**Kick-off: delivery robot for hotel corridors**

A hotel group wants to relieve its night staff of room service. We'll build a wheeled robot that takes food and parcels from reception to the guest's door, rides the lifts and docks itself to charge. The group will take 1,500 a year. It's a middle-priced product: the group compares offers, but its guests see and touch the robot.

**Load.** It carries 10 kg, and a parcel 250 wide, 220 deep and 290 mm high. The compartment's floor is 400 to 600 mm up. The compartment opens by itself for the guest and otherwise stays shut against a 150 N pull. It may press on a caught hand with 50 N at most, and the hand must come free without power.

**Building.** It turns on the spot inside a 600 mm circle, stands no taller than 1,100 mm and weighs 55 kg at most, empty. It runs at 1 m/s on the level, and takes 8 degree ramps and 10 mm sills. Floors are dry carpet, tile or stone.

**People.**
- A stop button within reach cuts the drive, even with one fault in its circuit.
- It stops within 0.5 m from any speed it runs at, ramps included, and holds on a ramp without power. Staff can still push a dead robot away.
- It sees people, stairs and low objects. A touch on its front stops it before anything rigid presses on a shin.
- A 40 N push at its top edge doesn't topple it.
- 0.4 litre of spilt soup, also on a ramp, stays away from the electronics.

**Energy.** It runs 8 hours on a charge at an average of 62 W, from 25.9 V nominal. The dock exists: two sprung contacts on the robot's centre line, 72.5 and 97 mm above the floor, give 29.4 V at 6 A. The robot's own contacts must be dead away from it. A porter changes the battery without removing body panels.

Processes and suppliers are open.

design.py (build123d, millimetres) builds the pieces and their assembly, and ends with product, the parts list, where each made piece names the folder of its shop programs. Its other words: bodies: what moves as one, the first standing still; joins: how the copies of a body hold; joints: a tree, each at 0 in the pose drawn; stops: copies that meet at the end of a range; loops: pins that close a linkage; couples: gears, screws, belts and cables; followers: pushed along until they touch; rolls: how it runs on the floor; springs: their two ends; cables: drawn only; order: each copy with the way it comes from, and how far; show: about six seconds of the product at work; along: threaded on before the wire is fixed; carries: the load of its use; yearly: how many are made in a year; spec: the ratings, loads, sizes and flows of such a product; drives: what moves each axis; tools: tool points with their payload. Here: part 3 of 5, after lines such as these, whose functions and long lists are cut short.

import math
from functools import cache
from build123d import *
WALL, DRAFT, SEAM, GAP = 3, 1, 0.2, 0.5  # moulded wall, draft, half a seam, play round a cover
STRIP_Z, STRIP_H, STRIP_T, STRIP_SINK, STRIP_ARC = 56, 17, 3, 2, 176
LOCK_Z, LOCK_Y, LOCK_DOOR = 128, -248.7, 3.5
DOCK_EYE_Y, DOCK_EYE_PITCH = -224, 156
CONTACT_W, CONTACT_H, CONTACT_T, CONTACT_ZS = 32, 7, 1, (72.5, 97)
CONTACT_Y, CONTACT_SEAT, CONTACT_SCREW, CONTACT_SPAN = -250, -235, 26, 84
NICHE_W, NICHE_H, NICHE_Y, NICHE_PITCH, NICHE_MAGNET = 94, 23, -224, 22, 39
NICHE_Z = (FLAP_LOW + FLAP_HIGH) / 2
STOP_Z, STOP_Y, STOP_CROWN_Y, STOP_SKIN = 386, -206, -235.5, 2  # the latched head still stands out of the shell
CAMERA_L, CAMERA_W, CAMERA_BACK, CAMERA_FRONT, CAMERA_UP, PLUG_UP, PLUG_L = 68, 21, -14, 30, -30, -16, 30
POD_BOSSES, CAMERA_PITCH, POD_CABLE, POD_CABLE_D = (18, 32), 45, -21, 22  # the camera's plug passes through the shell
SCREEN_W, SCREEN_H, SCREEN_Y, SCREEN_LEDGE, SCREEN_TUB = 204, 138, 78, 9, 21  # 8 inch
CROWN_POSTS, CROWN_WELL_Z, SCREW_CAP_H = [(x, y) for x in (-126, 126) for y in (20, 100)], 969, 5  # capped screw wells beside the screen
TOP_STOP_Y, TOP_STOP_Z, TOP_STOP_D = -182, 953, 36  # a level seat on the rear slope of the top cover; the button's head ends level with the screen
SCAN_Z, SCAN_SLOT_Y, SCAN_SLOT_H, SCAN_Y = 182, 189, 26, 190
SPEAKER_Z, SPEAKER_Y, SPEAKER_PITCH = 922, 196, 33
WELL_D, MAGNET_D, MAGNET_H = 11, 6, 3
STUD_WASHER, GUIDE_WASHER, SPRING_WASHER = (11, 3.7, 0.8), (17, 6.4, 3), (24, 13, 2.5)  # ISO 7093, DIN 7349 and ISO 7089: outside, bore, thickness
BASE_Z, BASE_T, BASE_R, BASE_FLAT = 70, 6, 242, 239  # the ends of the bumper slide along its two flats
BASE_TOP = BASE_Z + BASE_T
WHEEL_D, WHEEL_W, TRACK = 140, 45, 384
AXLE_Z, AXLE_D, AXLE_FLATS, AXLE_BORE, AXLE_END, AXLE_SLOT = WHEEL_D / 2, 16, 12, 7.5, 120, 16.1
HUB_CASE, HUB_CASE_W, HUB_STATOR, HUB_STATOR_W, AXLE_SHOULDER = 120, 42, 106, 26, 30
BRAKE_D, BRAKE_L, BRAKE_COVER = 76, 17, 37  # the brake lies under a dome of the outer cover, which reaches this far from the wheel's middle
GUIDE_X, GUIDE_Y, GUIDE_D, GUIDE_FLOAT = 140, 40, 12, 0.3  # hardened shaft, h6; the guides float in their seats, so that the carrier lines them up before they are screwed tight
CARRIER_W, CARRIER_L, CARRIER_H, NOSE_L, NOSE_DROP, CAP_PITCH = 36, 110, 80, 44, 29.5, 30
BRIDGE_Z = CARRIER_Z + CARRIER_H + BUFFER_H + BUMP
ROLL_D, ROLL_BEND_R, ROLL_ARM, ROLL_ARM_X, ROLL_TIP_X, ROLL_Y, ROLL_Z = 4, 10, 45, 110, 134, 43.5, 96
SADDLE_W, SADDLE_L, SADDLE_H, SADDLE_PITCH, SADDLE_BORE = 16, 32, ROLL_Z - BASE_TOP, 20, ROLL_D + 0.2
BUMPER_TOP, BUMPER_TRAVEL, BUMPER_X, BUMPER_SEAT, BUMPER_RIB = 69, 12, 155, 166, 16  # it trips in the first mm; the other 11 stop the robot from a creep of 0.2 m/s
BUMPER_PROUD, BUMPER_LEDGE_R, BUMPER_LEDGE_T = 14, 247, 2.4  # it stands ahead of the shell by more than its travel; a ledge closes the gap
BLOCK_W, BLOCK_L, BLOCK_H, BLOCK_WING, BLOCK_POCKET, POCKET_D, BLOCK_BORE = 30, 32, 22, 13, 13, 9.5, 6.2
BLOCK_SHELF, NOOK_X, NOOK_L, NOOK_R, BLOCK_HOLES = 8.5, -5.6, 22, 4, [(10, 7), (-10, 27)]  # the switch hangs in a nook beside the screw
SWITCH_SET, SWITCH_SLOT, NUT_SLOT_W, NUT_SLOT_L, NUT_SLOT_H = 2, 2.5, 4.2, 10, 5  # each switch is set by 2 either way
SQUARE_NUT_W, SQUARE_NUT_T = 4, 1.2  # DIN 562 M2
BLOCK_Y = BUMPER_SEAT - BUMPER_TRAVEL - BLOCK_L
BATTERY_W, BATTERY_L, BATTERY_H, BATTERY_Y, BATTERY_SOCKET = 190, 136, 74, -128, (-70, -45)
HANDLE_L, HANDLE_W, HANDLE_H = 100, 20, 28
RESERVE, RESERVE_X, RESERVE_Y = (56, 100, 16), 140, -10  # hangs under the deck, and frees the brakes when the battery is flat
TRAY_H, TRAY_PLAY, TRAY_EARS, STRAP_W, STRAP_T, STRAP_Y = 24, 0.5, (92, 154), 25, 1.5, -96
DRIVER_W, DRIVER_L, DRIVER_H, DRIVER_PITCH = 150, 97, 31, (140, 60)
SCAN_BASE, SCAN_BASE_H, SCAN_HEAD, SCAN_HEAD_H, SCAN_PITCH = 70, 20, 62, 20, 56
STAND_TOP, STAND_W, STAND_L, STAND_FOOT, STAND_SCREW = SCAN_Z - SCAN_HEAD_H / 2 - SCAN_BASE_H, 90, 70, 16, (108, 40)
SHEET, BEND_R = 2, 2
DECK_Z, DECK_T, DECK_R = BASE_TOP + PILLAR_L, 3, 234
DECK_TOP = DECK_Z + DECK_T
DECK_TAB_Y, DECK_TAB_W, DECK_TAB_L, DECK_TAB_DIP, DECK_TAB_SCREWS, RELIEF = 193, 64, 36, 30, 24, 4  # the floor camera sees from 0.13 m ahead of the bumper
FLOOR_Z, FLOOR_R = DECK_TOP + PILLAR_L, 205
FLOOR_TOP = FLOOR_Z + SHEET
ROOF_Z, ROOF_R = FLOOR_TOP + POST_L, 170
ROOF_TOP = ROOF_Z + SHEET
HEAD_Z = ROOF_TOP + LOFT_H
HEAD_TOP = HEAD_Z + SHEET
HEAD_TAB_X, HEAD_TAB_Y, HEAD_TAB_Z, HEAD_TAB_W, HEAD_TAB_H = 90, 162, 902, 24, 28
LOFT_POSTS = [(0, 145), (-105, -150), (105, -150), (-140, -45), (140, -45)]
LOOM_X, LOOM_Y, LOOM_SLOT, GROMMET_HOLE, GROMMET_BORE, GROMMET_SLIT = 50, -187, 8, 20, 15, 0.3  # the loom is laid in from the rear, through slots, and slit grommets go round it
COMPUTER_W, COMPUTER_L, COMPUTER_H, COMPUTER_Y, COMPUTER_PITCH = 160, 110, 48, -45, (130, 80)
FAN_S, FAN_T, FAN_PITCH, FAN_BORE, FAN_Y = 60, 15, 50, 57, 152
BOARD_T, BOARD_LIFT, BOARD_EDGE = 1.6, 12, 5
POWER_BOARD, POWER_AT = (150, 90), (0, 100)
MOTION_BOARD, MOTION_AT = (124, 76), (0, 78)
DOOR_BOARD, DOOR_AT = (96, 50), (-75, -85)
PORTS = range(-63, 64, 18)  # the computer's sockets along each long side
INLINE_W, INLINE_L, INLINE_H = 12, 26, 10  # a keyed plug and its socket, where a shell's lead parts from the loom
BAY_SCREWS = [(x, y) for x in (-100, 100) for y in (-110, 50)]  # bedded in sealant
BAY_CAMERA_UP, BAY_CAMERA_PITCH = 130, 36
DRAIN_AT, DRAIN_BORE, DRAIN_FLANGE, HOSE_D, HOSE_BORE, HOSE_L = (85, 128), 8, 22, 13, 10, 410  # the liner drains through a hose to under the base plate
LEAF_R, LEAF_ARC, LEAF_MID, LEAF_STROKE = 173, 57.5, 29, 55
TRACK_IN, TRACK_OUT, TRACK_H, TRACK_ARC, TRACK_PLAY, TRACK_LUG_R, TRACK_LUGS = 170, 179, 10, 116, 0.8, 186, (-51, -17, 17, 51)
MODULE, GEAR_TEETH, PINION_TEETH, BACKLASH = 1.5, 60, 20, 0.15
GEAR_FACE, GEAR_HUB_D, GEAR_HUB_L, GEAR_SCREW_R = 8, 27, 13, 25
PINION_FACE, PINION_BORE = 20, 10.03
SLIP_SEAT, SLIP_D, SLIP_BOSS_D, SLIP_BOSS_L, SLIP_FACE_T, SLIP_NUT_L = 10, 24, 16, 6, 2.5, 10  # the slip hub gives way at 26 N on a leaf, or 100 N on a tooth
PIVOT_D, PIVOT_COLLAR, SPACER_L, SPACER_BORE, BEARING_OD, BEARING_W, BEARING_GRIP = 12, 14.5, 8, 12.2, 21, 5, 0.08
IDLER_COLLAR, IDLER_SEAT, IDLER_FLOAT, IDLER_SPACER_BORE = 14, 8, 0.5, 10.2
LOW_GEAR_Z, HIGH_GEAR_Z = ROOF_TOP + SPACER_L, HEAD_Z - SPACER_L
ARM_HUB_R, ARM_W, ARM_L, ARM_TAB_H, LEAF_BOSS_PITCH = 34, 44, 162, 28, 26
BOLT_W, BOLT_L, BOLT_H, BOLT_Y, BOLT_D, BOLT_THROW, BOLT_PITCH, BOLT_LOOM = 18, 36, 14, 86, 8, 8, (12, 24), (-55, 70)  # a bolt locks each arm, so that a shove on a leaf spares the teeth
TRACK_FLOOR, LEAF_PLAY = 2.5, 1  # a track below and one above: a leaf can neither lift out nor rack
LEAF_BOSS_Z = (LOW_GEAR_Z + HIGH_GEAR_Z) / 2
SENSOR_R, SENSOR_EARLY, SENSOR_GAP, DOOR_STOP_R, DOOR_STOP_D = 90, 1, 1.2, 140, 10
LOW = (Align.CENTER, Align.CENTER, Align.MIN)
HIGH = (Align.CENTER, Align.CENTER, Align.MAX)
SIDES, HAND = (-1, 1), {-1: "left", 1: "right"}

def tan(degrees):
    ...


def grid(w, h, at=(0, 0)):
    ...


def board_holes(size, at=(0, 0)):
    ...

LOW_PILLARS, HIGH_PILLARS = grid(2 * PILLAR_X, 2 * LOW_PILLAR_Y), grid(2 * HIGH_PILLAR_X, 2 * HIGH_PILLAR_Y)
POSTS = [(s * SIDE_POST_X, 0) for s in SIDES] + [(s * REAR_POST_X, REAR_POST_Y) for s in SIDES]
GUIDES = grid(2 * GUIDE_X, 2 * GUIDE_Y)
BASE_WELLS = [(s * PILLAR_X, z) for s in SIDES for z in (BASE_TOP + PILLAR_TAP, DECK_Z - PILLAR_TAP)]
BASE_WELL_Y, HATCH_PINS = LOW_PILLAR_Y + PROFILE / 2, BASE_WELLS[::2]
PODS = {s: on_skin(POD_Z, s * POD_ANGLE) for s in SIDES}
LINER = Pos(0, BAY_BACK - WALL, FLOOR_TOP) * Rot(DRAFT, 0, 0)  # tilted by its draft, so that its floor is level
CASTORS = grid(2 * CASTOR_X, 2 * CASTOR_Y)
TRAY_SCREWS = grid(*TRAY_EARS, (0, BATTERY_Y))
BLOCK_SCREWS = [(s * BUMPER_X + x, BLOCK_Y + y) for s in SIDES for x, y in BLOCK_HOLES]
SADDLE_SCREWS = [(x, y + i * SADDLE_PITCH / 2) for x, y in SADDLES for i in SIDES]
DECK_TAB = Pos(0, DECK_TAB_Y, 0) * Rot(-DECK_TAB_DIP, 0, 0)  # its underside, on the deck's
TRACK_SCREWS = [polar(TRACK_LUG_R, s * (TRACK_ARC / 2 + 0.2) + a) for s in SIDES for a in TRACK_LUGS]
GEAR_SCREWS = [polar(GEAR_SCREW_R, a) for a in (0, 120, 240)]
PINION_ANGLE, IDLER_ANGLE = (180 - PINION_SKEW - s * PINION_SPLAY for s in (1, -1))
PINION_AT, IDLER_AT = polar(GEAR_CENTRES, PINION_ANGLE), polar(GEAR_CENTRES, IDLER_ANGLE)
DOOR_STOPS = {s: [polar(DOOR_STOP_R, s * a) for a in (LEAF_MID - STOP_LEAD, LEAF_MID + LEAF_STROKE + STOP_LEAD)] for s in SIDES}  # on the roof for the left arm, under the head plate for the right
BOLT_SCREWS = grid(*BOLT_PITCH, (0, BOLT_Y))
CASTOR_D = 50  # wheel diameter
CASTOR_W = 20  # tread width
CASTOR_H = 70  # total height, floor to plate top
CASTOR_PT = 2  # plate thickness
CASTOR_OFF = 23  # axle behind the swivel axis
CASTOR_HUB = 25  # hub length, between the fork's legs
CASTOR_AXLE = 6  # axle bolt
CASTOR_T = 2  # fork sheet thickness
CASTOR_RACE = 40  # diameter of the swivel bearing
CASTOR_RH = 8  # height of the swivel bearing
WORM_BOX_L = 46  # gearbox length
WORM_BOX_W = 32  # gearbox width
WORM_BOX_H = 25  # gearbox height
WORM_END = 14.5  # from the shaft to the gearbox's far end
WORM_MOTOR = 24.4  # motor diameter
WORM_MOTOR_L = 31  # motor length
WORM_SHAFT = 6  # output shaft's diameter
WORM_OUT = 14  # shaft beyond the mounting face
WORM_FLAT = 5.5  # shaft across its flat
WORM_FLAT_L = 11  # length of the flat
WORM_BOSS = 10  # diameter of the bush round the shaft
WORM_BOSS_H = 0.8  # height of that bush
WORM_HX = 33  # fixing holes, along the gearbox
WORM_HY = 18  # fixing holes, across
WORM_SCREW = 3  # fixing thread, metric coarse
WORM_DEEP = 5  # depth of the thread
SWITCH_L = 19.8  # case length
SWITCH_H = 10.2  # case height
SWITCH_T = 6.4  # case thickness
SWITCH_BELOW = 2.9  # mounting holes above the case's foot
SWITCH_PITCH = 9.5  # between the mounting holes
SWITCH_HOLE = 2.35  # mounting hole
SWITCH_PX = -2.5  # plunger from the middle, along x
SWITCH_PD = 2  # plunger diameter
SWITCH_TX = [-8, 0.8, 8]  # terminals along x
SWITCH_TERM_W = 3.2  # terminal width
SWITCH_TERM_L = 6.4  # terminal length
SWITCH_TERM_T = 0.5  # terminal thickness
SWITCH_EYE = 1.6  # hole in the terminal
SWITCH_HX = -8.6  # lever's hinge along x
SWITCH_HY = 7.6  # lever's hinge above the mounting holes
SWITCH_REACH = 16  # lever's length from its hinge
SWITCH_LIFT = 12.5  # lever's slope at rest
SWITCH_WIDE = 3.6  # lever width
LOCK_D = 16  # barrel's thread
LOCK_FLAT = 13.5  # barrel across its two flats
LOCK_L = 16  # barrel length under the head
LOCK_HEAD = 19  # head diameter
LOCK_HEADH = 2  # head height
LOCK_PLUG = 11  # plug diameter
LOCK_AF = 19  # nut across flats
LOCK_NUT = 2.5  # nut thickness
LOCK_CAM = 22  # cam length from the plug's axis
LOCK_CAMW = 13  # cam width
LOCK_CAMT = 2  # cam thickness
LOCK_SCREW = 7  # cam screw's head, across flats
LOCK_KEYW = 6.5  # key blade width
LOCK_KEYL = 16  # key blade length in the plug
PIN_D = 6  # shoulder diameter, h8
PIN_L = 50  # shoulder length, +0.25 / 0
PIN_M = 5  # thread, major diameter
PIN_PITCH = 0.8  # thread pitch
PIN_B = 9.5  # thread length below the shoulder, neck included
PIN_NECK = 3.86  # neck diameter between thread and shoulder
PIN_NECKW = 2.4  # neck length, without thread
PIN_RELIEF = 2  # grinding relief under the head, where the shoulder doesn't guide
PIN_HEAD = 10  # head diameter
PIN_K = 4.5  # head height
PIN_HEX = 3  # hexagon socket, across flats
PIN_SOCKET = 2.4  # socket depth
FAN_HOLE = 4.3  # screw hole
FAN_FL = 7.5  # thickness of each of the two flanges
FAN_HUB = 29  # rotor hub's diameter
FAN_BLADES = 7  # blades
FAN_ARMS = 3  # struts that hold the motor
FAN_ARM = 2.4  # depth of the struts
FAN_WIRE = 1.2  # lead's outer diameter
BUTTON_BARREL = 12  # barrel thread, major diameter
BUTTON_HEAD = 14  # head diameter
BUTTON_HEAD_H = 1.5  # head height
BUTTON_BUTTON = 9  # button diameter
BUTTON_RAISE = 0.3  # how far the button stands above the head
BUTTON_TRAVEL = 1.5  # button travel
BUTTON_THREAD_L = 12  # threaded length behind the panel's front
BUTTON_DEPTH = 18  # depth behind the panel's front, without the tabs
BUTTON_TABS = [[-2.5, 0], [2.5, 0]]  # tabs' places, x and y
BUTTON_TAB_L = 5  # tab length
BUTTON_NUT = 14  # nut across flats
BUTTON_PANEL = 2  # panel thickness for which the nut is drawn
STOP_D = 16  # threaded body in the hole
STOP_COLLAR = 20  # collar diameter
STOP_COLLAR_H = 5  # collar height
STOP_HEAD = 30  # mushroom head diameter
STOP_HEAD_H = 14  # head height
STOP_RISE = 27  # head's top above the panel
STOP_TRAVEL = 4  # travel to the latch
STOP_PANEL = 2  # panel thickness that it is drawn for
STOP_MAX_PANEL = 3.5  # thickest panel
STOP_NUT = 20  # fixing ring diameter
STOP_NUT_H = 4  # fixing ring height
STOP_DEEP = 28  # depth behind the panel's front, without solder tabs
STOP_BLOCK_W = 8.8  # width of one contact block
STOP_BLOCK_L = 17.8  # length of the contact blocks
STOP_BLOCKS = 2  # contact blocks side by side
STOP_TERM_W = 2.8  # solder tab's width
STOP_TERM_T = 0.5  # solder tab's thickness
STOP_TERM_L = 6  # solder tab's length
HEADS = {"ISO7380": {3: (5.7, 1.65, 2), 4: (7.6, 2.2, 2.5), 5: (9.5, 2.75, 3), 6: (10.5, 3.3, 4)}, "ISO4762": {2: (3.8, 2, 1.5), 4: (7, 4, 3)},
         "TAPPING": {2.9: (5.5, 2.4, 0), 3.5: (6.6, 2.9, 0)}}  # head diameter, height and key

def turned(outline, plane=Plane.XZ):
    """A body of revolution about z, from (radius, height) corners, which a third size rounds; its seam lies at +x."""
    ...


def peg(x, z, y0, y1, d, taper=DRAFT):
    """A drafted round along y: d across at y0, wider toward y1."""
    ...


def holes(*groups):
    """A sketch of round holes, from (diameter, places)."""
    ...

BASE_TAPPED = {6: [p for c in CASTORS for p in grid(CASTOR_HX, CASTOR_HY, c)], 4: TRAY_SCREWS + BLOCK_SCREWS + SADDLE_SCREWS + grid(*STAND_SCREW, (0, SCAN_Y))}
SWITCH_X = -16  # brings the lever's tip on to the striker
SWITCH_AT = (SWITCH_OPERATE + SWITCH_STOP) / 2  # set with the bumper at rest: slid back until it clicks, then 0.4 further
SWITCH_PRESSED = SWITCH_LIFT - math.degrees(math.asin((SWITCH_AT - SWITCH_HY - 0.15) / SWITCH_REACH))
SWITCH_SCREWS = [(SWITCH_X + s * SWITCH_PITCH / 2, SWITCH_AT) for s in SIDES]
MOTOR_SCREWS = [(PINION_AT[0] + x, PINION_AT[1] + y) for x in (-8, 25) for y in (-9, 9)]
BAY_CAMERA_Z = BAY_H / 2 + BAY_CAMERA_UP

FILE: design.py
def make_castor_fork():
    top, axle = -CASTOR_PT - CASTOR_RH, CASTOR_D / 2 - CASTOR_H
    with BuildPart() as fork:
        with BuildSketch(Plane.YZ):  # bent sheet: a crown and two legs
            with Locations((0, top - CASTOR_H)):
                RectangleRounded(CASTOR_HUB + 2 * CASTOR_T, 2 * CASTOR_H, 2.5 * CASTOR_T)
                RectangleRounded(CASTOR_HUB, 2 * CASTOR_H - 2 * CASTOR_T, 1.5 * CASTOR_T, mode=Mode.SUBTRACT)
        extrude(amount=2 * CASTOR_D, both=True)
        with BuildSketch(Plane.XZ):  # outline from the side
            with Locations((-CASTOR_OFF, axle)):
                Circle(1.3 * CASTOR_AXLE)
            with Locations((0, top - CASTOR_RH / 2)):
                Rectangle(CASTOR_RACE, CASTOR_RH)
            make_hull()
        extrude(amount=CASTOR_D, both=True, mode=Mode.INTERSECT)
        with Locations((0, 0, top)):  # lower ball race
            Cone(CASTOR_RACE / 2, 0.46 * CASTOR_RACE, 0.5 * CASTOR_RH, align=(Align.CENTER, Align.CENTER, Align.MIN))
        with Locations((0, 0, top)):
            Cylinder(CASTOR_AXLE / 2 + 1.1, 3 * CASTOR_RH, mode=Mode.SUBTRACT)
        with Locations(Location((-CASTOR_OFF, 0, axle), (90, 0, 0))):
            Cylinder(CASTOR_AXLE / 2, CASTOR_HUB + 2 * CASTOR_T + 1.6 * CASTOR_AXLE)
        for side in (-1, 1):  # bolt head and nut
            with BuildSketch(Plane((-CASTOR_OFF, side * (CASTOR_HUB / 2 + CASTOR_T), axle), (1, 0, 0), (0, side, 0))):
                RegularPolygon(0.8 * CASTOR_AXLE, 6, major_radius=False)
            extrude(amount=0.65 * CASTOR_AXLE)
    return fork.part


def make_castor_wheel():
    with BuildPart() as wheel:
        with Locations(Location((-CASTOR_OFF, 0, CASTOR_D / 2 - CASTOR_H), (90, 0, 0))):
            Cylinder(CASTOR_D / 2, CASTOR_W)
        fillet(wheel.edges().filter_by(GeomType.CIRCLE), 0.16 * CASTOR_W)
        for side in (-1, 1):
            with Locations(Location((-CASTOR_OFF, side * CASTOR_W / 2, CASTOR_D / 2 - CASTOR_H), (90, 0, 0))):
                Cylinder(0.38 * CASTOR_D, 0.06 * CASTOR_W, mode=Mode.SUBTRACT)  # the rim lies in from the tread
                Cylinder(0.33 * CASTOR_D, 0.6 * CASTOR_W, mode=Mode.SUBTRACT)
        with Locations(Location((-CASTOR_OFF, 0, CASTOR_D / 2 - CASTOR_H), (90, 0, 0))):
            Cylinder(0.9 * CASTOR_AXLE + 2, CASTOR_HUB - 0.4)
            Cylinder(CASTOR_AXLE / 2 + 0.1, 2 * CASTOR_HUB, mode=Mode.SUBTRACT)
    return wheel.part


def make_worm_gearbox():
    mid = WORM_END - WORM_BOX_L / 2
    with BuildPart() as gearbox:
        with Locations((mid, 0, -WORM_BOX_H / 2)):
            Box(WORM_BOX_L, WORM_BOX_W, WORM_BOX_H)
        fillet(gearbox.edges().filter_by(Axis.Z), 3)
        with BuildSketch(Plane.XY.offset(-2)):
            with Locations((mid, 0)):
                RectangleRounded(WORM_BOX_L, WORM_BOX_W, 3)
                RectangleRounded(WORM_BOX_L - 0.8, WORM_BOX_W - 0.8, 2.6, mode=Mode.SUBTRACT)
        extrude(amount=-0.4, mode=Mode.SUBTRACT)  # the joint under the cover plate
        with Locations((0, 0, WORM_BOSS_H / 2)):
            Cylinder(WORM_BOSS / 2, WORM_BOSS_H)
        with Locations((0, 0, -WORM_BOX_H / 2)):
            Cylinder(WORM_SHAFT / 2 + 0.05, 2 * WORM_BOX_H, mode=Mode.SUBTRACT)
        with Locations(*[(mid + x * WORM_HX / 2, y * WORM_HY / 2, -WORM_DEEP / 2) for x in (-1, 1) for y in (-1, 1)]):
            Cylinder(WORM_SCREW / 2, WORM_DEEP, mode=Mode.SUBTRACT)
    return gearbox.part


def make_worm_motor():
    back = WORM_END - WORM_BOX_L - WORM_MOTOR_L
    with BuildPart() as motor:
        with Locations(Location((back + WORM_MOTOR_L / 2, 0, -WORM_BOX_H / 2), (0, 90, 0))):
            Cylinder(WORM_MOTOR / 2, WORM_MOTOR_L)
        fillet(motor.faces().sort_by(Axis.X)[0].edges(), 1.5)
        with Locations(Location((back - 1.2, 0, -WORM_BOX_H / 2), (0, 90, 0))):
            Cylinder(WORM_MOTOR * 0.2, 2.4)  # the rear bearing
    return motor.part


def make_worm_tags():
    back = WORM_END - WORM_BOX_L - WORM_MOTOR_L
    with BuildPart() as tags:
        with Locations((back - 4, WORM_MOTOR * 0.33, -WORM_BOX_H / 2), (back - 4, -WORM_MOTOR * 0.33, -WORM_BOX_H / 2)):
            Box(8, 0.5, 2.8)
            Cylinder(0.6, 3, rotation=(90, 0, 0), mode=Mode.SUBTRACT)
    return tags.part


def make_worm_shaft():
    with BuildPart() as shaft:
        with Locations((0, 0, (WORM_OUT - WORM_BOX_H) / 2)):
            Cylinder(WORM_SHAFT / 2, WORM_OUT + WORM_BOX_H)
        chamfer(shaft.edges().filter_by(GeomType.CIRCLE), 0.4)
        with Locations((WORM_FLAT, 0, WORM_OUT - WORM_FLAT_L / 2)):
            Box(WORM_SHAFT, WORM_SHAFT, WORM_FLAT_L, mode=Mode.SUBTRACT)
    return shaft.part


SLIP_TOP = PINION_FACE + SLIP_FACE_T + SLIP_BOSS_L
SLIP_SCREW_Z = SLIP_TOP - SLIP_BOSS_L / 2


def make_slip_hub():
    """Locked on the flat of the motor's shaft; the pinion stands on z = 0, under its lined flange."""
    with BuildPart() as hub:
        add(stack((SLIP_SEAT, -SLIP_NUT_L - 2, PINION_FACE), (SLIP_D, PINION_FACE, PINION_FACE + SLIP_FACE_T), (SLIP_BOSS_D, SLIP_TOP - SLIP_BOSS_L, SLIP_TOP), bore=WORM_SHAFT + 0.03))
        with Locations(Location((0, 0, SLIP_SCREW_Z), (0, 90, 0))):
            Cylinder(2, SLIP_BOSS_D / 2 + 1, align=LOW, mode=Mode.SUBTRACT)
    return hub.part


def make_slip_nut():
    """The lined pressure plate, two disc springs and the locked nut that sets them, as one"""
    with BuildPart() as nut:
        add(stack((SLIP_D, -SLIP_FACE_T, 0), (SLIP_D - 4, -SLIP_NUT_L / 2, -SLIP_FACE_T), bore=SLIP_SEAT))
        add(hexagon(17, -SLIP_NUT_L, -SLIP_NUT_L / 2, SLIP_SEAT))
    return nut.part


BOLT_AXIS = SPACER_L - SHEET / 2  # level with the arm


def make_bolt_case():
    with BuildPart() as case:
        Box(BOLT_W, BOLT_L, BOLT_H, align=LOW)
        fillet(case.edges().filter_by(Axis.Y), 1)
        add(peg(0, BOLT_AXIS, 2 - BOLT_L / 2, BOLT_L / 2, BOLT_D + 0.1, 0), mode=Mode.SUBTRACT)
        extrude(holes((3, grid(*BOLT_PITCH))), amount=5, mode=Mode.SUBTRACT)
    return case.part


def make_bolt():
    with BuildPart() as bolt:
        add(peg(0, BOLT_AXIS, 2 - BOLT_L / 2 + BOLT_THROW, BOLT_L / 2 + BOLT_THROW, BOLT_D, 0))
        chamfer(bolt.edges().group_by(Axis.Y)[-1], 1)
    return bolt.part


def make_drain_spigot():
    """Its flange is cemented under the liner, so that the floor stays flush."""
    r, barb = HOSE_BORE / 2 + 0.2, HOSE_BORE / 2 + 0.5  # they stretch the hose by 4 and 10 %
    return turned([(DRAIN_BORE / 2, 0), (DRAIN_FLANGE / 2, 0), (DRAIN_FLANGE / 2, -SHEET), (r, -SHEET), (r, -12), (barb, -12), (r, -18), (barb, -18), (r - 0.5, -24), (DRAIN_BORE / 2, -24)])


def make_switch_case():
    top = SWITCH_H - SWITCH_BELOW
    with BuildPart() as case:
        with Locations((0, top - SWITCH_H / 2, SWITCH_T / 2)):
            Box(SWITCH_L, SWITCH_H, SWITCH_T)
        chamfer(case.edges().filter_by(Axis.Z), 0.4)
        with Locations((-SWITCH_PITCH / 2, 0, SWITCH_T / 2), (SWITCH_PITCH / 2, 0, SWITCH_T / 2)):
            Cylinder(SWITCH_HOLE / 2, SWITCH_T, mode=Mode.SUBTRACT)
        with Locations((SWITCH_PX, top - 1.4, SWITCH_T / 2)):
            Box(SWITCH_PD + 0.9, 2.8, SWITCH_PD + 0.1, mode=Mode.SUBTRACT)  # the plunger's guide
        with Locations((SWITCH_HX, SWITCH_HY, SWITCH_T / 2)):
            Cylinder(0.65, SWITCH_WIDE + 0.2, mode=Mode.SUBTRACT)  # groove for the lever's hinge
        with BuildSketch(Plane.XY.offset(SWITCH_T - 1.2)):
            with Locations((0, top - SWITCH_H / 2)):
                Rectangle(SWITCH_L, SWITCH_H)
                Rectangle(SWITCH_L - 0.4, SWITCH_H - 0.4, mode=Mode.SUBTRACT)
        extrude(amount=0.15, mode=Mode.SUBTRACT)  # joint of case and cover
    return case.part


def make_switch_lever():
    under = (SWITCH_PX - SWITCH_HX) * tan(SWITCH_LIFT) + SWITCH_HY  # the lever's height over the plunger
    foot = SWITCH_H - SWITCH_BELOW - 1
    with BuildPart() as lever:
        with Locations(Location((SWITCH_HX, SWITCH_HY, SWITCH_T / 2), (0, 0, SWITCH_LIFT))):
            Cylinder(0.6, SWITCH_WIDE)  # rolled end, the hinge
            with Locations((SWITCH_REACH / 2, 0, 0)):
                Box(SWITCH_REACH, 0.3, SWITCH_WIDE)
        with Locations(Location((SWITCH_PX, (under - 0.1 + foot) / 2, SWITCH_T / 2), (90, 0, 0))):
            Cylinder(SWITCH_PD / 2, under - 0.1 - foot)  # the plunger, which follows the lever
    return lever.part


def make_switch_terminals():
    with BuildPart() as tabs:
        with Locations(*[(x, -SWITCH_BELOW - SWITCH_TERM_L / 2, SWITCH_T / 2) for x in SWITCH_TX]):
            Box(SWITCH_TERM_T, SWITCH_TERM_L, SWITCH_TERM_W)
        with Locations(*[Location((x, -SWITCH_BELOW - SWITCH_TERM_L + 2.2, SWITCH_T / 2), (0, 90, 0)) for x in SWITCH_TX]):
            Cylinder(SWITCH_EYE / 2, 2, mode=Mode.SUBTRACT)
    return tabs.part


def make_lock_barrel():
    with BuildPart() as barrel:
        Cylinder(LOCK_D / 2, LOCK_L, align=(Align.CENTER, Align.CENTER, Align.MAX))
        Box(LOCK_D, LOCK_FLAT, 2 * LOCK_L, mode=Mode.INTERSECT)
        Cylinder(LOCK_HEAD / 2, LOCK_HEADH, align=(Align.CENTER, Align.CENTER, Align.MIN))
        chamfer(barrel.edges().group_by(Axis.Z)[-1], 0.4 * LOCK_HEADH)
        Cylinder(LOCK_PLUG / 2 + 0.05, 3 * LOCK_L, mode=Mode.SUBTRACT)
    return barrel.part


def make_lock_plug():
    root = -LOCK_L - 0.2  # the cam's near side
    with BuildPart() as plug:
        with Locations((0, 0, LOCK_HEADH)):
            Cylinder(LOCK_PLUG / 2, LOCK_HEADH + LOCK_L + 0.2, align=(Align.CENTER, Align.CENTER, Align.MAX))
            Box(2.3, LOCK_KEYW + 0.3, 2 * LOCK_KEYL + 1, mode=Mode.SUBTRACT)  # keyway
        with BuildSketch(Plane.XY.offset(root - LOCK_CAMT)):
            Circle(LOCK_CAMW / 2)
            Rectangle(LOCK_CAM, LOCK_CAMW, align=(Align.MIN, Align.CENTER))
        extrude(amount=LOCK_CAMT)
        fillet(plug.edges().filter_by(Axis.Z).group_by(Axis.X)[-1], 3)
        with BuildSketch(Plane.XY.offset(root - 5.5)):
            RegularPolygon(LOCK_SCREW / 2, 6, major_radius=False)
        extrude(amount=5.5 - LOCK_CAMT)  # the cam's screw
    return plug.part


def make_lock_nut():
    with BuildPart() as nut:
        with BuildSketch(Plane.XY.offset(-LOCK_DOOR - LOCK_NUT)):
            RegularPolygon(LOCK_AF / 2, 6, major_radius=False)
            Circle(LOCK_D / 2 + 0.05, mode=Mode.SUBTRACT)
        extrude(amount=LOCK_NUT)
    return nut.part


def make_pin_screw():
    down = (Align.CENTER, Align.CENTER, Align.MAX)
    with BuildPart() as screw:
        with Locations((0, 0, PIN_L + PIN_K)):
            Cylinder(PIN_HEAD / 2, PIN_K, align=down)
        chamfer(screw.edges().group_by(Axis.Z)[-1], 0.04 * PIN_HEAD)
        with BuildSketch(Plane.XY.offset(PIN_L + PIN_K)):
            RegularPolygon(PIN_HEX / 2, 6, major_radius=False)
        extrude(amount=-PIN_SOCKET, mode=Mode.SUBTRACT)
        with Locations((0, 0, PIN_L)):
            Cylinder(0.47 * PIN_D, PIN_RELIEF, align=down)
        with Locations((0, 0, PIN_L - PIN_RELIEF)):
            Cylinder(PIN_D / 2, PIN_L - PIN_RELIEF, align=down)  # the ground shoulder
        chamfer(screw.edges().group_by(Axis.Z)[0], 0.03 * PIN_D)
        Cylinder(PIN_NECK / 2, PIN_NECKW, align=down)
        with Locations((0, 0, -PIN_NECKW)):
            Cylinder(PIN_M / 2, PIN_B - PIN_NECKW, align=down)  # the thread, at its major diameter
        chamfer(screw.edges().group_by(Axis.Z)[0], 0.6 * PIN_PITCH)
    return screw.part


def make_fan_frame():
    with BuildPart() as frame:
        with BuildSketch(Plane.XY, Plane.XY.offset(FAN_T - FAN_FL)):
            RectangleRounded(FAN_S, FAN_S, (FAN_S - FAN_PITCH) * 0.42)
        extrude(amount=FAN_FL)
        with Locations((0, 0, FAN_T / 2)):
            Cylinder(FAN_S / 2 - 0.2, FAN_T)
            Cylinder(FAN_BORE / 2, FAN_T, mode=Mode.SUBTRACT)
        with Locations((0, 0, FAN_ARM / 2)):
            Cylinder(FAN_HUB / 2, FAN_ARM)  # motor's base, with the circuit board inside
        reach = (FAN_BORE + 1 - FAN_HUB) / 2 + 1
        for k in range(FAN_ARMS):
            with Locations(Location((0, 0, 0), (0, 0, 360 / FAN_ARMS * k - 90)) * Location((FAN_HUB / 2 - 1 + reach / 2, 0, FAN_ARM / 2))):
                Box(reach, 2 * FAN_WIRE + 1.4, FAN_ARM)
        with Locations(*[(x, y, FAN_T / 2) for x in (-FAN_PITCH / 2, FAN_PITCH / 2) for y in (-FAN_PITCH / 2, FAN_PITCH / 2)]):
            Cylinder(FAN_HOLE / 2, FAN_T, mode=Mode.SUBTRACT)
        with Locations((0, -FAN_HUB / 2 + 1 - FAN_S / 2, FAN_WIRE / 2)):
            Box(2 * FAN_WIRE + 0.1, FAN_S, FAN_WIRE + 0.1, mode=Mode.SUBTRACT)  # the leads' channel, out through the flange
    return frame.part


def make_fan_rotor():
    low, high = FAN_ARM + 0.4, FAN_T - 0.5
    tall, tip = high - low - 0.8, FAN_BORE / 2 - 0.012 * FAN_S - 0.1
    with BuildPart() as blade:
        for r, lean in ((FAN_HUB / 2 - 0.6, 48), (tip + 2, 28)):
            c, s = math.cos(math.radians(lean)), math.sin(math.radians(lean))
            half = tall / s / 2 * 0.94
            with BuildSketch(Plane((r, 0, (low + high) / 2), (0, c, s), (1, 0, 0))):
                with BuildLine():
                    ThreePointArc((-half, 0), (0, half * 0.14 + 0.5 + FAN_S / 150), (half, 0))
                    ThreePointArc((half, 0), (0, half * 0.14), (-half, 0))
                make_face()
        loft()
        with Locations((0, 0, (low + high) / 2)):
            Cylinder(tip, high - low, mode=Mode.INTERSECT)
    with BuildPart() as rotor:
        with Locations((0, 0, (low + high) / 2)):
            Cylinder(FAN_HUB / 2, high - low)
        fillet(rotor.edges().group_by(Axis.Z)[-1], FAN_HUB * 0.04)
        for k in range(FAN_BLADES):
            add(blade.part.rotate(Axis.Z, 360 / FAN_BLADES * k))
    return rotor.part


def make_button_body():
    with BuildPart() as body:
        with Locations((0, 0, BUTTON_HEAD_H / 2)):
            Cylinder(BUTTON_HEAD / 2, BUTTON_HEAD_H)
        chamfer(body.edges().sort_by(Axis.Z)[-1], 0.8)
        with Locations((0, 0, -BUTTON_THREAD_L / 2)):
            Cylinder(BUTTON_BARREL / 2, BUTTON_THREAD_L)
        with Locations((0, 0, -BUTTON_DEPTH / 2)):
            Cylinder(BUTTON_BARREL / 2 - 1, BUTTON_DEPTH)  # plastic switch block
        with Locations(*[(x, y, -BUTTON_DEPTH - BUTTON_TAB_L / 2) for x, y in BUTTON_TABS]):
            Box(0.5, 2.2, BUTTON_TAB_L)
        with Locations(*[Location((x, y, -BUTTON_DEPTH - BUTTON_TAB_L + 2), (0, 90, 0)) for x, y in BUTTON_TABS]):
            Cylinder(0.6, 1, mode=Mode.SUBTRACT)
        with Locations((0, 0, BUTTON_HEAD_H - 2.6 - BUTTON_TRAVEL)):
            Cylinder(BUTTON_BUTTON / 2 + 0.1, 9, align=(Align.CENTER, Align.CENTER, Align.MIN), mode=Mode.SUBTRACT)
    return body.part


def make_button_button():
    with BuildPart() as button:
        with Locations((0, 0, BUTTON_HEAD_H - 2.5)):
            Cylinder(BUTTON_BUTTON / 2, 2.5 + BUTTON_RAISE, align=(Align.CENTER, Align.CENTER, Align.MIN))
        fillet(button.edges().sort_by(Axis.Z)[-1], 0.25)
    return button.part


def make_button_nut():
    with BuildPart() as nut:
        with BuildSketch(Plane.XY.offset(-BUTTON_PANEL)):
            RegularPolygon(BUTTON_NUT / 2, 6, major_radius=False)
            Circle(BUTTON_BARREL / 2 + 0.04, mode=Mode.SUBTRACT)
        extrude(amount=-3)
    return nut.part


def stack(*steps, bore=0):
    """Rounds on one axis, from (diameter, from, to)."""
    with BuildPart() as part:
        for d, z0, z1 in steps:
            with Locations((0, 0, z0)):
                Cylinder(d / 2, z1 - z0, align=LOW)
        if bore:
            Hole(bore / 2)
    return part.part


def hexagon(flats, z0, z1, bore):
    with BuildPart() as part:
        with BuildSketch(Plane.XY.offset(z0)):
            RegularPolygon(flats / 2, 6, major_radius=False)
            Circle(bore / 2, mode=Mode.SUBTRACT)
        extrude(amount=z1 - z0)
    return part.part


def make_square_nut():
    with BuildPart() as nut:
        Box(SQUARE_NUT_W, SQUARE_NUT_W, SQUARE_NUT_T, align=LOW)
        Hole(1)
    return nut.part


def make_screw(name):
    kind, size = name.split()
    d, length = map(float, size.lstrip("M").split("x"))
    head, high, key = HEADS[kind][d]
    tip = (0.8 * d, 0.1 * d) if kind == "TAPPING" else (0.12 * d, 0.38 * d)
    crown = [(head / 2, 0.9 * high), (0.45 * head, high)] if kind == "ISO4762" else [(head / 2, 0.25 * high), (0.42 * head, 0.65 * high), (0.27 * head, high)]
    with BuildPart() as screw:
        add(turned([(0, -length), (tip[1], -length), (d / 2, tip[0] - length), (d / 2, 0), (head / 2, 0), *crown, (0, high)]))
        with BuildSketch(Plane.XY.offset(high)):
            if key:
                RegularPolygon(key / 2, 6, major_radius=False)
            else:
                Rectangle(0.45 * head, 0.12 * head)
                Rectangle(0.12 * head, 0.45 * head)
        extrude(amount=-0.6 * high, mode=Mode.SUBTRACT)
    return screw.part


def make_set_screw():
    with BuildPart() as screw:
        add(turned([(0, -5), (1.5, -5), (2, -4.5), (2, 0), (0, 0)]))
        with BuildSketch():
            RegularPolygon(1, 6, major_radius=False)
        extrude(amount=-2, mode=Mode.SUBTRACT)
    return screw.part


def make_grommet(panel, d=GROMMET_HOLE, bore=GROMMET_BORE, slit=0):
    """Pushed in from above until its cone snaps out under the panel."""
    inside, hole, flange = bore / 2, d / 2, d - bore / 2
    with BuildPart() as grommet:
        add(turned([(inside, 2), (flange, 2), (flange, 0), (hole, 0), (hole, -panel), (hole + 0.8, -panel), (hole - 1, -panel - 3), (inside, -panel - 3)]))
        if slit:
            Box(slit, d, d, align=(Align.CENTER, Align.MIN, Align.CENTER), mode=Mode.SUBTRACT)
    return grommet.part


AXLE_L = TRACK / 2 - AXLE_END


def make_hub_stator():
    """Stator and hollow axle of the hub motor; +z points to the middle of the robot."""
    with BuildPart() as stator:
        add(stack((AXLE_D, 3 - BRAKE_COVER, AXLE_L), (HUB_STATOR, -HUB_STATOR_W / 2, HUB_STATOR_W / 2)))
        with Locations(*[(0, s * (AXLE_FLATS / 2 + 2), AXLE_SHOULDER + 3.9) for s in SIDES]):
            Box(AXLE_D, 4, AXLE_L, align=LOW, mode=Mode.SUBTRACT)
        with Locations((0, 0, AXLE_L)):
            Cylinder(AXLE_BORE / 2, AXLE_L - HUB_STATOR_W / 2, align=HIGH, mode=Mode.SUBTRACT)
    return stator.part


def make_hub_brake():
    """Fast on the axle: springs press its disc on the rotor until its coil is fed."""
    return stack((BRAKE_D, -HUB_STATOR_W / 2 - BRAKE_L, -HUB_STATOR_W / 2), bore=AXLE_D)

def make_hub_rotor():
    r, w, room, seat = HUB_CASE / 2, HUB_CASE_W / 2, HUB_STATOR_W / 2 + 1, AXLE_D / 2 + 0.05
    dome = BRAKE_D / 2 + 0.6
    with BuildPart() as rotor:
        add(turned([(0, -BRAKE_COVER), (dome, -BRAKE_COVER), (dome + 3, 3 - BRAKE_COVER), (dome + 3, -w), (r - 12, -w), (r - 10, 1.5 - w), (r, 1.5 - w), (r, w - 1.5), (24, w - 1.5), (20, w + 5), (seat, w + 5), (seat, room), (HUB_STATOR / 2 + 0.6, room),
                    (HUB_STATOR / 2 + 0.6, -room), (dome, -room), (dome, -room - BRAKE_L), (seat, -room - BRAKE_L), (seat, 2.8 - BRAKE_COVER), (0, 2.8 - BRAKE_COVER)]))
        with Locations((0, 0, w - 1.5)):
            with PolarLocations(r - 5, 6):
                Cylinder(2.7, 2, align=LOW)  # the screws of its cover
    return rotor.part


def make_tyre():
    with BuildPart() as tyre:
        Cylinder(WHEEL_D / 2, WHEEL_W)
        fillet(tyre.edges().filter_by(GeomType.CIRCLE), 6)
        Hole(HUB_CASE / 2)
        with Locations(*[(0, 0, s * 7) for s in SIDES]):  # tread grooves
            add(stack((WHEEL_D + 2, -1, 1), bore=WHEEL_D - 3), mode=Mode.SUBTRACT)
    return tyre.part


def make_battery():
    with BuildPart() as pack:
        Box(BATTERY_W, BATTERY_L, BATTERY_H, align=LOW)
        fillet(pack.edges(), 4)
        with Locations((*BATTERY_SOCKET, BATTERY_H)):  # XT60 socket, next to the hatch
            Box(16, 8, 8)
        with BuildSketch(Plane.XZ):  # handle, to lift it over the sill
            with Locations((0, BATTERY_H)):
                RectangleRounded(HANDLE_L, 2 * HANDLE_H, 14)
                RectangleRounded(HANDLE_L - 6, 2 * HANDLE_H - 6, 11, mode=Mode.SUBTRACT)
        extrude(amount=HANDLE_W / 2, both=True)
    return pack.part


def make_reserve_battery():
    with BuildPart() as pack:
        Box(*RESERVE, align=HIGH)
        fillet(pack.edges().filter_by(Axis.Z), 4)
    return pack.part


def make_strap():
    high = BASE_T + SHEET + BATTERY_H
    with BuildPart() as strap:
        with BuildSketch(Plane.XZ):
            with Locations((0, high / 2)):
                RectangleRounded(BATTERY_W + 2 * STRAP_T, high + 2 * STRAP_T, STRAP_T + 0.1)
                Rectangle(BATTERY_W, high, mode=Mode.SUBTRACT)
        extrude(amount=STRAP_W / 2, both=True)
    return strap.part


def finned(w, l, h, pitch):
    """A finned aluminium case."""
    with BuildPart() as case:
        Box(w, l, h, align=LOW)
        fillet(case.edges().filter_by(Axis.Z), 3)
        with Locations((0, 0, h)):
            with GridLocations(pitch, 0, int(w / pitch) - 1, 1):
                Box(pitch / 2, l, 6, align=HIGH, mode=Mode.SUBTRACT)
    return case.part


def make_wheel_driver():
    with BuildPart() as driver:
        add(finned(DRIVER_W - 22, DRIVER_L, DRIVER_H, 8))
        Box(DRIVER_W, DRIVER_L, 3, align=LOW)
        extrude(holes((4.5, grid(*DRIVER_PITCH))), amount=3, mode=Mode.SUBTRACT)
        with Locations(*[(x, s * DRIVER_L / 2, 14) for x in (-42, 0, 42) for s in SIDES]):  # sockets
            Box(26, 12, 11)
    return driver.part


def make_computer():
    with BuildPart() as computer:
        add(finned(COMPUTER_W, COMPUTER_L, COMPUTER_H, 8))
        extrude(holes((4, grid(*COMPUTER_PITCH))), amount=7, mode=Mode.SUBTRACT)
        with Locations(*[(x, s * COMPUTER_L / 2, 24) for x in PORTS for s in SIDES]):  # sockets
            Box(13, 4, 14)
    return computer.part


def make_scanner():
    with BuildPart() as scanner:
        Box(SCAN_BASE, SCAN_BASE, SCAN_BASE_H, align=LOW)
        fillet(scanner.edges().filter_by(Axis.Z), 8)
        Cylinder(SCAN_HEAD / 2, SCAN_BASE_H + SCAN_HEAD_H, align=LOW)
        fillet(scanner.edges().group_by(Axis.Z)[-1], 3)
        extrude(holes((3, grid(SCAN_PITCH, SCAN_PITCH))), amount=6, mode=Mode.SUBTRACT)
    return scanner.part


def make_depth_camera():
    """Lies along y, looks along +x, and is threaded in both flanks."""
    with BuildPart() as camera:
        with Locations(((CAMERA_BACK + CAMERA_FRONT) / 2, 0, 0)):
            Box(CAMERA_FRONT - CAMERA_BACK, CAMERA_L, CAMERA_W)
        fillet(camera.edges().filter_by(Axis.X), 4)
        with Locations(*[Location((CAMERA_FRONT, y, 0), (0, 90, 0)) for y in (-22, 0, 22)]):  # lenses
            Cylinder(5.5, 2, mode=Mode.SUBTRACT)
        for z, align in ((-CAMERA_W / 2, LOW), (CAMERA_W / 2, HIGH)):
            with Locations(*[(0, s * CAMERA_PITCH / 2, z) for s in SIDES]):
                Cylinder(1.5, 7, align=align, mode=Mode.SUBTRACT)
        with Locations((CAMERA_BACK, PLUG_UP - CAMERA_UP, 0)):  # USB-C socket
            Box(12, 8.3, 2.46, mode=Mode.SUBTRACT)
    return camera.part


def make_camera_plug():
    with BuildPart() as plug:
        Box(13, PLUG_L, 14, align=(Align.MAX, Align.CENTER, Align.CENTER))
        fillet(plug.edges().filter_by(Axis.X), 2)
        Box(5.8, 8.3, 2.5, align=(Align.MIN, Align.CENTER, Align.CENTER))  # USB-C
    return plug.part


def make_dock_camera():
    """Looks along +z, through the window of the hatch."""
    with BuildPart() as camera:
        with BuildSketch():
            RectangleRounded(DOCK_EYE_PITCH + 10, 12, 4)
            add(holes((3.2, [(s * DOCK_EYE_PITCH / 2, 0) for s in SIDES])), mode=Mode.SUBTRACT)
        extrude(amount=-2)
        with BuildSketch(Plane.XY.offset(-2)):
            RectangleRounded(110, 22, 5)
        extrude(amount=13)
        with Locations(*[(x, 0, 11) for x in (-36, 0, 36)]):
            Cylinder(6, 2, align=LOW)
    return camera.part


def make_bay_camera():
    with BuildPart() as camera:
        with BuildSketch():
            RectangleRounded(BAY_CAMERA_PITCH + 10, 26, 4)
        extrude(amount=-12)
        Cylinder(4.8, WALL, align=LOW)
        extrude(holes((3, [(s * BAY_CAMERA_PITCH / 2, 0) for s in SIDES])), amount=-7, mode=Mode.SUBTRACT)
    return camera.part


def make_screen():
    with BuildPart() as screen:
        with BuildSketch():
            RectangleRounded(SCREEN_W - 1, SCREEN_H - 1, 5.5)
        extrude(amount=WALL)
        Box(SCREEN_W - 2 * SCREEN_LEDGE - 5, SCREEN_H - 2 * SCREEN_LEDGE - 5, 12, align=HIGH)
    return screen.part


def make_speaker():
    with BuildPart() as speaker:
        with BuildSketch():
            RectangleRounded(40, 40, 3)
            add(holes((3.2, grid(SPEAKER_PITCH, SPEAKER_PITCH))), mode=Mode.SUBTRACT)
        extrude(amount=-1)
        add(turned([(0, -18), (15, -18), (15, -9), (12, -8), (17, -1), (18, -1), (18, 1), (15, 1), (6, -5), (0, -4)]))
    return speaker.part


def make_antenna():
    with BuildPart() as antenna:
        Box(80, 30, 12, align=LOW)
        fillet(antenna.edges().filter_by(Axis.Z), 10)
    return antenna.part


def make_inline_plug():
    """A plug in its socket, along y."""
    with BuildPart() as pair:
        Box(INLINE_W, INLINE_L, INLINE_H, align=LOW)
        chamfer(pair.edges().filter_by(Axis.Y).group_by(Axis.Z)[-1], 1.5)
        with Locations((0, 2, INLINE_H)):
            Box(4, 12, 2, align=LOW)  # latch
    return pair.part


def make_usb_coupler():
    with BuildPart() as coupler:
        Box(INLINE_W, INLINE_L, INLINE_H, align=LOW)
        fillet(coupler.edges().filter_by(Axis.Y), 2)
    return coupler.part


def make_screw_cap():
    return turned([(WELL_D / 2 - 1.3, 0), (WELL_D / 2, 0), (WELL_D / 2 + 0.25, 1), (WELL_D / 2 + 0.25, SCREW_CAP_H), (0, SCREW_CAP_H), (0, 2.6), (WELL_D / 2 - 1.3, 2.6)])


def make_stop_body():
    with BuildPart() as body:
        Cylinder(STOP_COLLAR / 2, STOP_COLLAR_H, align=(Align.CENTER, Align.CENTER, Align.MIN))
        fillet(body.edges().group_by(Axis.Z)[-1], 1.2)
        Cylinder(STOP_D / 2, STOP_MAX_PANEL + STOP_NUT_H + 2, rotation=(180, 0, 0), align=(Align.CENTER, Align.CENTER, Align.MIN))
        with Locations((0, 0, STOP_COLLAR_H)):
            Cylinder(0.41 * STOP_D + 0.15, 2 * STOP_TRAVEL + 2, mode=Mode.SUBTRACT)  # the head's stem slides here
    return body.part


def make_stop_head():
    with BuildPart() as head:
        with Locations((0, 0, STOP_RISE - STOP_HEAD_H / 2)):
            Cylinder(STOP_HEAD / 2, STOP_HEAD_H)
        fillet(head.edges().group_by(Axis.Z)[-1], 0.5 * STOP_HEAD_H)
        fillet(head.edges().group_by(Axis.Z)[0], 1.5)
        with Locations((0, 0, STOP_COLLAR_H - 0.8)):
            Cylinder(0.41 * STOP_D, STOP_RISE - STOP_COLLAR_H - 2, align=(Align.CENTER, Align.CENTER, Align.MIN))
        with BuildSketch(Plane.XY.offset(STOP_RISE)):  # arrows that show the way to turn
            for a in (0, 120, 240):
                SlotArc(CenterArc((0, 0), 0.19 * STOP_HEAD, a, 60), 0.035 * STOP_HEAD)
                with Locations(Location((0.19 * STOP_HEAD * math.cos(math.radians(a)), 0.19 * STOP_HEAD * math.sin(math.radians(a)), 0), (0, 0, a + 30))):
                    RegularPolygon(0.07 * STOP_HEAD, 3)
        extrude(amount=-0.7, mode=Mode.SUBTRACT)
    return head.part


def make_stop_nut():
    with BuildPart() as nut:
        with Locations((0, 0, -STOP_PANEL - STOP_NUT_H / 2)):
            Cylinder(STOP_NUT / 2, STOP_NUT_H)
            with PolarLocations(STOP_NUT / 2, 12):
                Cylinder(0.05 * STOP_NUT, STOP_NUT_H, mode=Mode.SUBTRACT)
            Cylinder(STOP_D / 2, STOP_NUT_H, mode=Mode.SUBTRACT)
    return nut.part


def make_stop_contacts():
    top = -STOP_MAX_PANEL - STOP_NUT_H - 2
    with BuildPart() as contacts:
        with Locations((0, 0, top - 3)):
            Box(STOP_COLLAR, STOP_COLLAR, 6)  # coupling on the body's end
        fillet(contacts.edges().filter_by(Axis.Z), 2)
        with Locations((0, 0, (top - 6 - STOP_DEEP) / 2)):
            with GridLocations(STOP_BLOCK_W, 0, STOP_BLOCKS, 1):
                Box(STOP_BLOCK_W - 0.3, STOP_BLOCK_L, STOP_DEEP + top - 6)
        with Locations((0, 0, -STOP_DEEP - STOP_TERM_L / 2)):
            with GridLocations(STOP_BLOCK_W, STOP_BLOCK_L - 1.6 * STOP_TERM_W, STOP_BLOCKS, 2):
                Box(STOP_TERM_W, STOP_TERM_T, STOP_TERM_L)
    return contacts.part


def make_usb_socket():
    with BuildPart() as socket:
        add(stack((14, 0, 1.5), (12, -16, 0)))
        with BuildSketch(Plane.XY.offset(1.5)):
            SlotOverall(8.4, 2.6)  # USB-C
        extrude(amount=-6.5, mode=Mode.SUBTRACT)
    return socket.part


def make_jack():
    with BuildPart() as jack:
        add(stack((10, 0, 2), (8, -8, 0), (6.5, -13, -8)))
        add(stack((5.7, -7, 2), bore=2), mode=Mode.SUBTRACT)
    return jack.part


# ---------------------------------------------------------------- places
UP, DOWN, FRONT, REAR = (0, 0, 1), (0, 0, -1), (0, 1, 0), (0, -1, 0)
TURNS = {UP: Rot(0, 0, 0), DOWN: Rot(180, 0, 0), FRONT: Rot(-90, 0, 0), REAR: Rot(90, 0, 0)}
OVER = Rot(180, 0, 0)


def level(places, z, way=UP):
    """Places at a height, with their z up or down."""
    return [Pos(x, y, z) * TURNS[way] for x, y in places]


def standing(places, y, way):
    """Places (x, z) in an upright plane, with their z to the front or the rear."""
    return [Pos(x, y, z) * TURNS[way] for x, z in places]


def meshed(phase, teeth, toward):
    """The angle of a tooth of the pinion that lies at `toward` from a wheel with a tooth at `phase`."""
    return toward + 180 + (toward - phase) * teeth / PINION_TEETH + 180 / PINION_TEETH


CASTOR_PLATES = [Pos(x, y, BASE_Z) for x, y in CASTORS]
CASTOR_FORKS = [place * Rot(0, 0, 0 if y < 0 else 180) for place, (x, y) in zip(CASTOR_PLATES, CASTORS)]
HUBS = [Plane((s * TRACK / 2, 0, AXLE_Z), x_dir=(0, -s, 0), z_dir=(-s, 0, 0)).location for s in SIDES]
CARRIERS = [(s * GUIDE_X, 0) for s in SIDES]
ROLLERS = [Pos(s * (GUIDE_X - CARRIER_W / 2), ROLL_Y - ROLL_ARM, ROLL_Z) * Rot(0, -90 * s, 0) for s in SIDES]
CAP_Z = AXLE_Z - AXLE_FLATS / 2 - BASE_T
BUMPER = Pos(0, BUMPER_PROUD, 0)
BUMPER_PINS = standing([(s * BUMPER_X, STRIP_Z) for s in SIDES], BUMPER_SEAT, REAR)
BUMPER_SWITCHES = [Pos(s * BUMPER_X + SWITCH_X, BLOCK_Y + SWITCH_AT, BASE_Z - BLOCK_SHELF) * OVER for s in SIDES]
SWITCH_LEVERS = [place * Pos(SWITCH_HX, SWITCH_HY) * Rot(0, 0, -SWITCH_PRESSED) * Pos(-SWITCH_HX, -SWITCH_HY) for place in BUMPER_SWITCHES]
SWITCH_NUTS = [Pos(s * BUMPER_X + x, BLOCK_Y + y, BASE_Z - NUT_SLOT_H) for s in SIDES for x, y in SWITCH_SCREWS]
GUIDE_ENDS = level(GUIDES, BASE_Z, DOWN), level(GUIDES, BRIDGE_Z + BASE_T)
COLUMN_FEET = ((LOW_PILLARS, BASE_TOP), (HIGH_PILLARS, DECK_TOP), (POSTS, FLOOR_TOP))
TRACKS = [Rot(0, 0, -s * (TRACK_ARC / 2 + 0.2)) for s in SIDES]
BOARD_ZS = {"power": BASE_Z + BOARD_LIFT, "motion": DECK_Z + BOARD_LIFT, "door": HEAD_Z + BOARD_LIFT}
BOARD_HOLES = {"power": board_holes(POWER_BOARD, POWER_AT), "motion": board_holes(MOTION_BOARD, MOTION_AT), "door": board_holes(DOOR_BOARD, DOOR_AT)}
LEAVES = [Rot(0, 0, -s * LEAF_MID) for s in SIDES]
GEARS = [LEAVES[0] * Pos(0, 0, LOW_GEAR_Z), LEAVES[1] * Pos(0, 0, HIGH_GEAR_Z) * Rot(0, 180, 0)]
BEARINGS = [Pos(0, 0, z) for z in (LOW_GEAR_Z, LOW_GEAR_Z + GEAR_HUB_L - BEARING_W, HIGH_GEAR_Z - GEAR_HUB_L, HIGH_GEAR_Z - BEARING_W)]
PINION_TURN = meshed(-LEAF_MID, GEAR_TEETH, 90 - PINION_ANGLE)
PINION = Pos(*PINION_AT, HEAD_Z - 1 - SLIP_TOP) * Rot(0, 0, PINION_TURN)
IDLER = Pos(*IDLER_AT, ROOF_TOP + IDLER_SEAT) * Rot(0, 0, meshed(LEAF_MID, GEAR_TEETH, 90 - IDLER_ANGLE))
BOLTS = [Pos(0, BOLT_Y, ROOF_TOP), Pos(0, BOLT_Y, HEAD_Z) * Rot(0, 180, 0)]
DOOR_MOTOR = Pos(*PINION_AT, HEAD_TOP) * Rot(0, 180, 0)
FLOOR_CAMERA = Pos(0, 0, DECK_Z) * DECK_TAB * Pos(0, DECK_TAB_SCREWS, -CAMERA_W / 2) * Rot(0, 0, 90)
CAMERAS = [PODS[s] * Pos(0, CAMERA_UP, CAMERA_W / 2) * Rot(0, 90 - s * 90, 0) for s in SIDES] + [FLOOR_CAMERA]
BAY_CAMERA = LINER * Pos(0, 0, BAY_CAMERA_Z) * TURNS[FRONT]
CONTACTS = standing([(0, z) for z in CONTACT_ZS], CONTACT_SEAT + CONTACT_T, REAR)
STOP = standing([(0, STOP_Z)], STOP_Y, REAR)[0]
TOP_STOP = Pos(0, TOP_STOP_Y, TOP_STOP_Z)
POWER_BUTTON, USB, RELEASE_BUTTON = standing([(i * NICHE_PITCH, NICHE_Z) for i in (-1, 0, 1)], NICHE_Y, REAR)
LOCK = Pos(0, LOCK_Y, LOCK_Z) * TURNS[REAR] * Rot(0, 0, -90)
NICHE_MAGNETS = [(s * NICHE_MAGNET, NICHE_Z) for s in SIDES]
FAN = Pos(0, FAN_Y, DECK_TOP + FAN_T) * OVER
SPEAKER = standing([(0, SPEAKER_Z)], SPEAKER_Y, FRONT)[0]
ANTENNA_AT = (0, -130)
CROWN_POST_L = CROWN_WELL_Z - WALL - HEAD_TOP
INLINES = {"contacts": Pos(110, -173, BASE_TOP), "left sonar": Pos(-105, 120, BASE_TOP) * Rot(0, 0, 180), "right sonar": Pos(105, 120, BASE_TOP) * Rot(0, 0, 180),
           "jack": Pos(125, -135, DECK_TOP) * Rot(0, 0, 90), "stop": Pos(-125, -135, DECK_TOP) * Rot(0, 0, -90), "buttons": Pos(-125, -153, DECK_TOP) * Rot(0, 0, -90),
           "speaker": Pos(-30, 90, HEAD_TOP) * Rot(0, 0, 180), "top stop": Pos(90, -120, HEAD_TOP) * Rot(0, 0, 180)}  # the loom leaves each toward its +y
COUPLERS = [Pos(s * 160, -5, HEAD_TOP) * Rot(0, 0, 180) for s in SIDES]
HATCH_COUPLER = Pos(40, -205, DECK_Z) * Rot(0, 0, -90) * Rot(0, 180, 0)  # under the deck, just inside the hatchway
SENSOR_Z = HIGH_GEAR_Z + SHEET + SENSOR_GAP  # set with the two nuts

M3, M3_LONG, M4, M4_LONG, M5, M5_LONG, M6, M6_LONG = (f"ISO7380 M{size}" for size in ("3x6", "3x8", "4x8", "4x10", "5x12", "5x16", "6x8", "6x16"))
CAP_12, CAP_20, CAP_30, CAP_45, TAP_29, TAP_35 = "ISO4762 M2x12", "ISO4762 M4x20", "ISO4762 M4x30", "ISO4762 M4x45", "TAPPING 2.9x9.5", "TAPPING 3.5x13"
# Screws in metal, the set screw and the shoulder screws are locked with medium thread locker
FASTENERS = {  # job: standard part, places
    "castors": (M6, level(BASE_TAPPED[6], BASE_Z - CASTOR_PT, DOWN)),
    "guide feet": (M6_LONG, [place * Pos(0, 0, GUIDE_WASHER[2]) for place in GUIDE_ENDS[0]]),
    "bridge": (M6_LONG, [place * Pos(0, 0, GUIDE_WASHER[2]) for place in GUIDE_ENDS[1]]),
    **{f"cap {s}": (M6_LONG, level([(s * GUIDE_X, i * CAP_PITCH / 2) for i in SIDES], CAP_Z, DOWN)) for s in SIDES},
    "saddles": (CAP_45, level(SADDLE_SCREWS, ROLL_Z + SADDLE_H)),
    "blocks": (CAP_30, level(BLOCK_SCREWS, BASE_Z - BLOCK_H, DOWN)),
    "switches": (CAP_12, [place * Pos(i * SWITCH_PITCH / 2, 0, SWITCH_T) for place in BUMPER_SWITCHES for i in SIDES]),
    "tray": (M4, level(TRAY_SCREWS, BASE_TOP + SHEET)),
    "stand": (M4, level(grid(*STAND_SCREW, (0, SCAN_Y)), BASE_TOP + SHEET)),
    "scanner": (M3, level(grid(SCAN_PITCH, SCAN_PITCH, (0, SCAN_Y)), STAND_TOP - SHEET, DOWN)),
    "driver": (M4, level(grid(*DRIVER_PITCH), BRIDGE_Z + BASE_T + 3)),
    **{f"{name} standoffs": ("STANDOFF M3x12", level(BOARD_HOLES[name], z - BOARD_LIFT)) for name, z in BOARD_ZS.items()},
    **{f"{name} board": (M3, level(BOARD_HOLES[name], z + BOARD_T)) for name, z in BOARD_ZS.items()},
    "pillar feet": (M5_LONG, level(LOW_PILLARS, BASE_Z, DOWN)),
    "deck": (M5, level(LOW_PILLARS, DECK_TOP)),
    "under deck": (M5, level(HIGH_PILLARS, DECK_Z, DOWN)),
    "computer": (M4, level(grid(*COMPUTER_PITCH, (0, COMPUTER_Y)), DECK_Z, DOWN)),
    "fan nuts": ("CLINCH M4", level(grid(FAN_PITCH, FAN_PITCH, (0, FAN_Y)), DECK_Z, DOWN)),
    "fan": (CAP_20, level(grid(FAN_PITCH, FAN_PITCH, (0, FAN_Y)), DECK_TOP + FAN_T)),
    "floor camera": (M3_LONG, [FLOOR_CAMERA * Pos(0, s * CAMERA_PITCH / 2, CAMERA_W / 2 + DECK_T) for s in SIDES]),
    "floor": (M5, level(HIGH_PILLARS, FLOOR_TOP)),
    "under floor": (M5, level(POSTS, FLOOR_Z, DOWN)),
    "floor nuts": ("CLINCH M4", level(BAY_SCREWS + TRACK_SCREWS, FLOOR_Z, DOWN)),
    "tracks": (M4, level(TRACK_SCREWS, FLOOR_TOP + TRACK_FLOOR)),
    "liner": (M4, level(BAY_SCREWS, FLOOR_TOP + WALL)),
    "bay camera": (M3_LONG, [BAY_CAMERA * Pos(s * BAY_CAMERA_PITCH / 2, 0, WALL) for s in SIDES]),
    "roof": (M5, level(POSTS, ROOF_TOP)),
    "roof nuts": ("CLINCH M4", level(DOOR_STOPS[-1], ROOF_Z, DOWN)),
    "left bolt": (M3, level(BOLT_SCREWS, ROOF_Z, DOWN)),
    "right bolt": (M3, level(BOLT_SCREWS, HEAD_TOP)),
    "under roof": (M5, level(LOFT_POSTS + [(0, 0)], ROOF_Z, DOWN)),
    "idler foot": (M3_LONG, level([IDLER_AT], ROOF_Z, DOWN)),
    "idler head": (M3_LONG, level([IDLER_AT], HEAD_TOP)),
    **{f"gear {s}": (TAP_35, [gear * Pos(x, y, -SHEET) * OVER for x, y in GEAR_SCREWS]) for s, gear in zip(SIDES, GEARS)},
    **{f"leaf {s}": (TAP_35, [leaf * p for p in standing([(i * LEAF_BOSS_PITCH / 2, LEAF_BOSS_Z) for i in SIDES], ARM_L - SHEET, REAR)]) for s, leaf in zip(SIDES, LEAVES)},
    "head": (M5, level(LOFT_POSTS + [(0, 0)], HEAD_TOP)),
    "head nuts": ("CLINCH M4", standing([(s * HEAD_TAB_X, HEAD_TAB_Z) for s in SIDES], HEAD_TAB_Y - SHEET, REAR)),
    "track nuts": ("CLINCH M4", level(TRACK_SCREWS + DOOR_STOPS[1], HEAD_TOP)),
    "upper tracks": (M4, level(TRACK_SCREWS, HEAD_Z - TRACK_FLOOR, DOWN)),
    "door motor": (M3, level(MOTOR_SCREWS, HEAD_Z, DOWN)),
    "under head": (M4, level(CROWN_POSTS, HEAD_Z, DOWN)),
    "top cover": (M4, level(CROWN_POSTS, CROWN_WELL_Z)),
    "rear base": (M4_LONG, standing(BASE_WELLS, -BASE_WELL_Y - WALL, REAR)),
    "front base": (M4_LONG, standing(BASE_WELLS, BASE_WELL_Y + WALL, FRONT)),
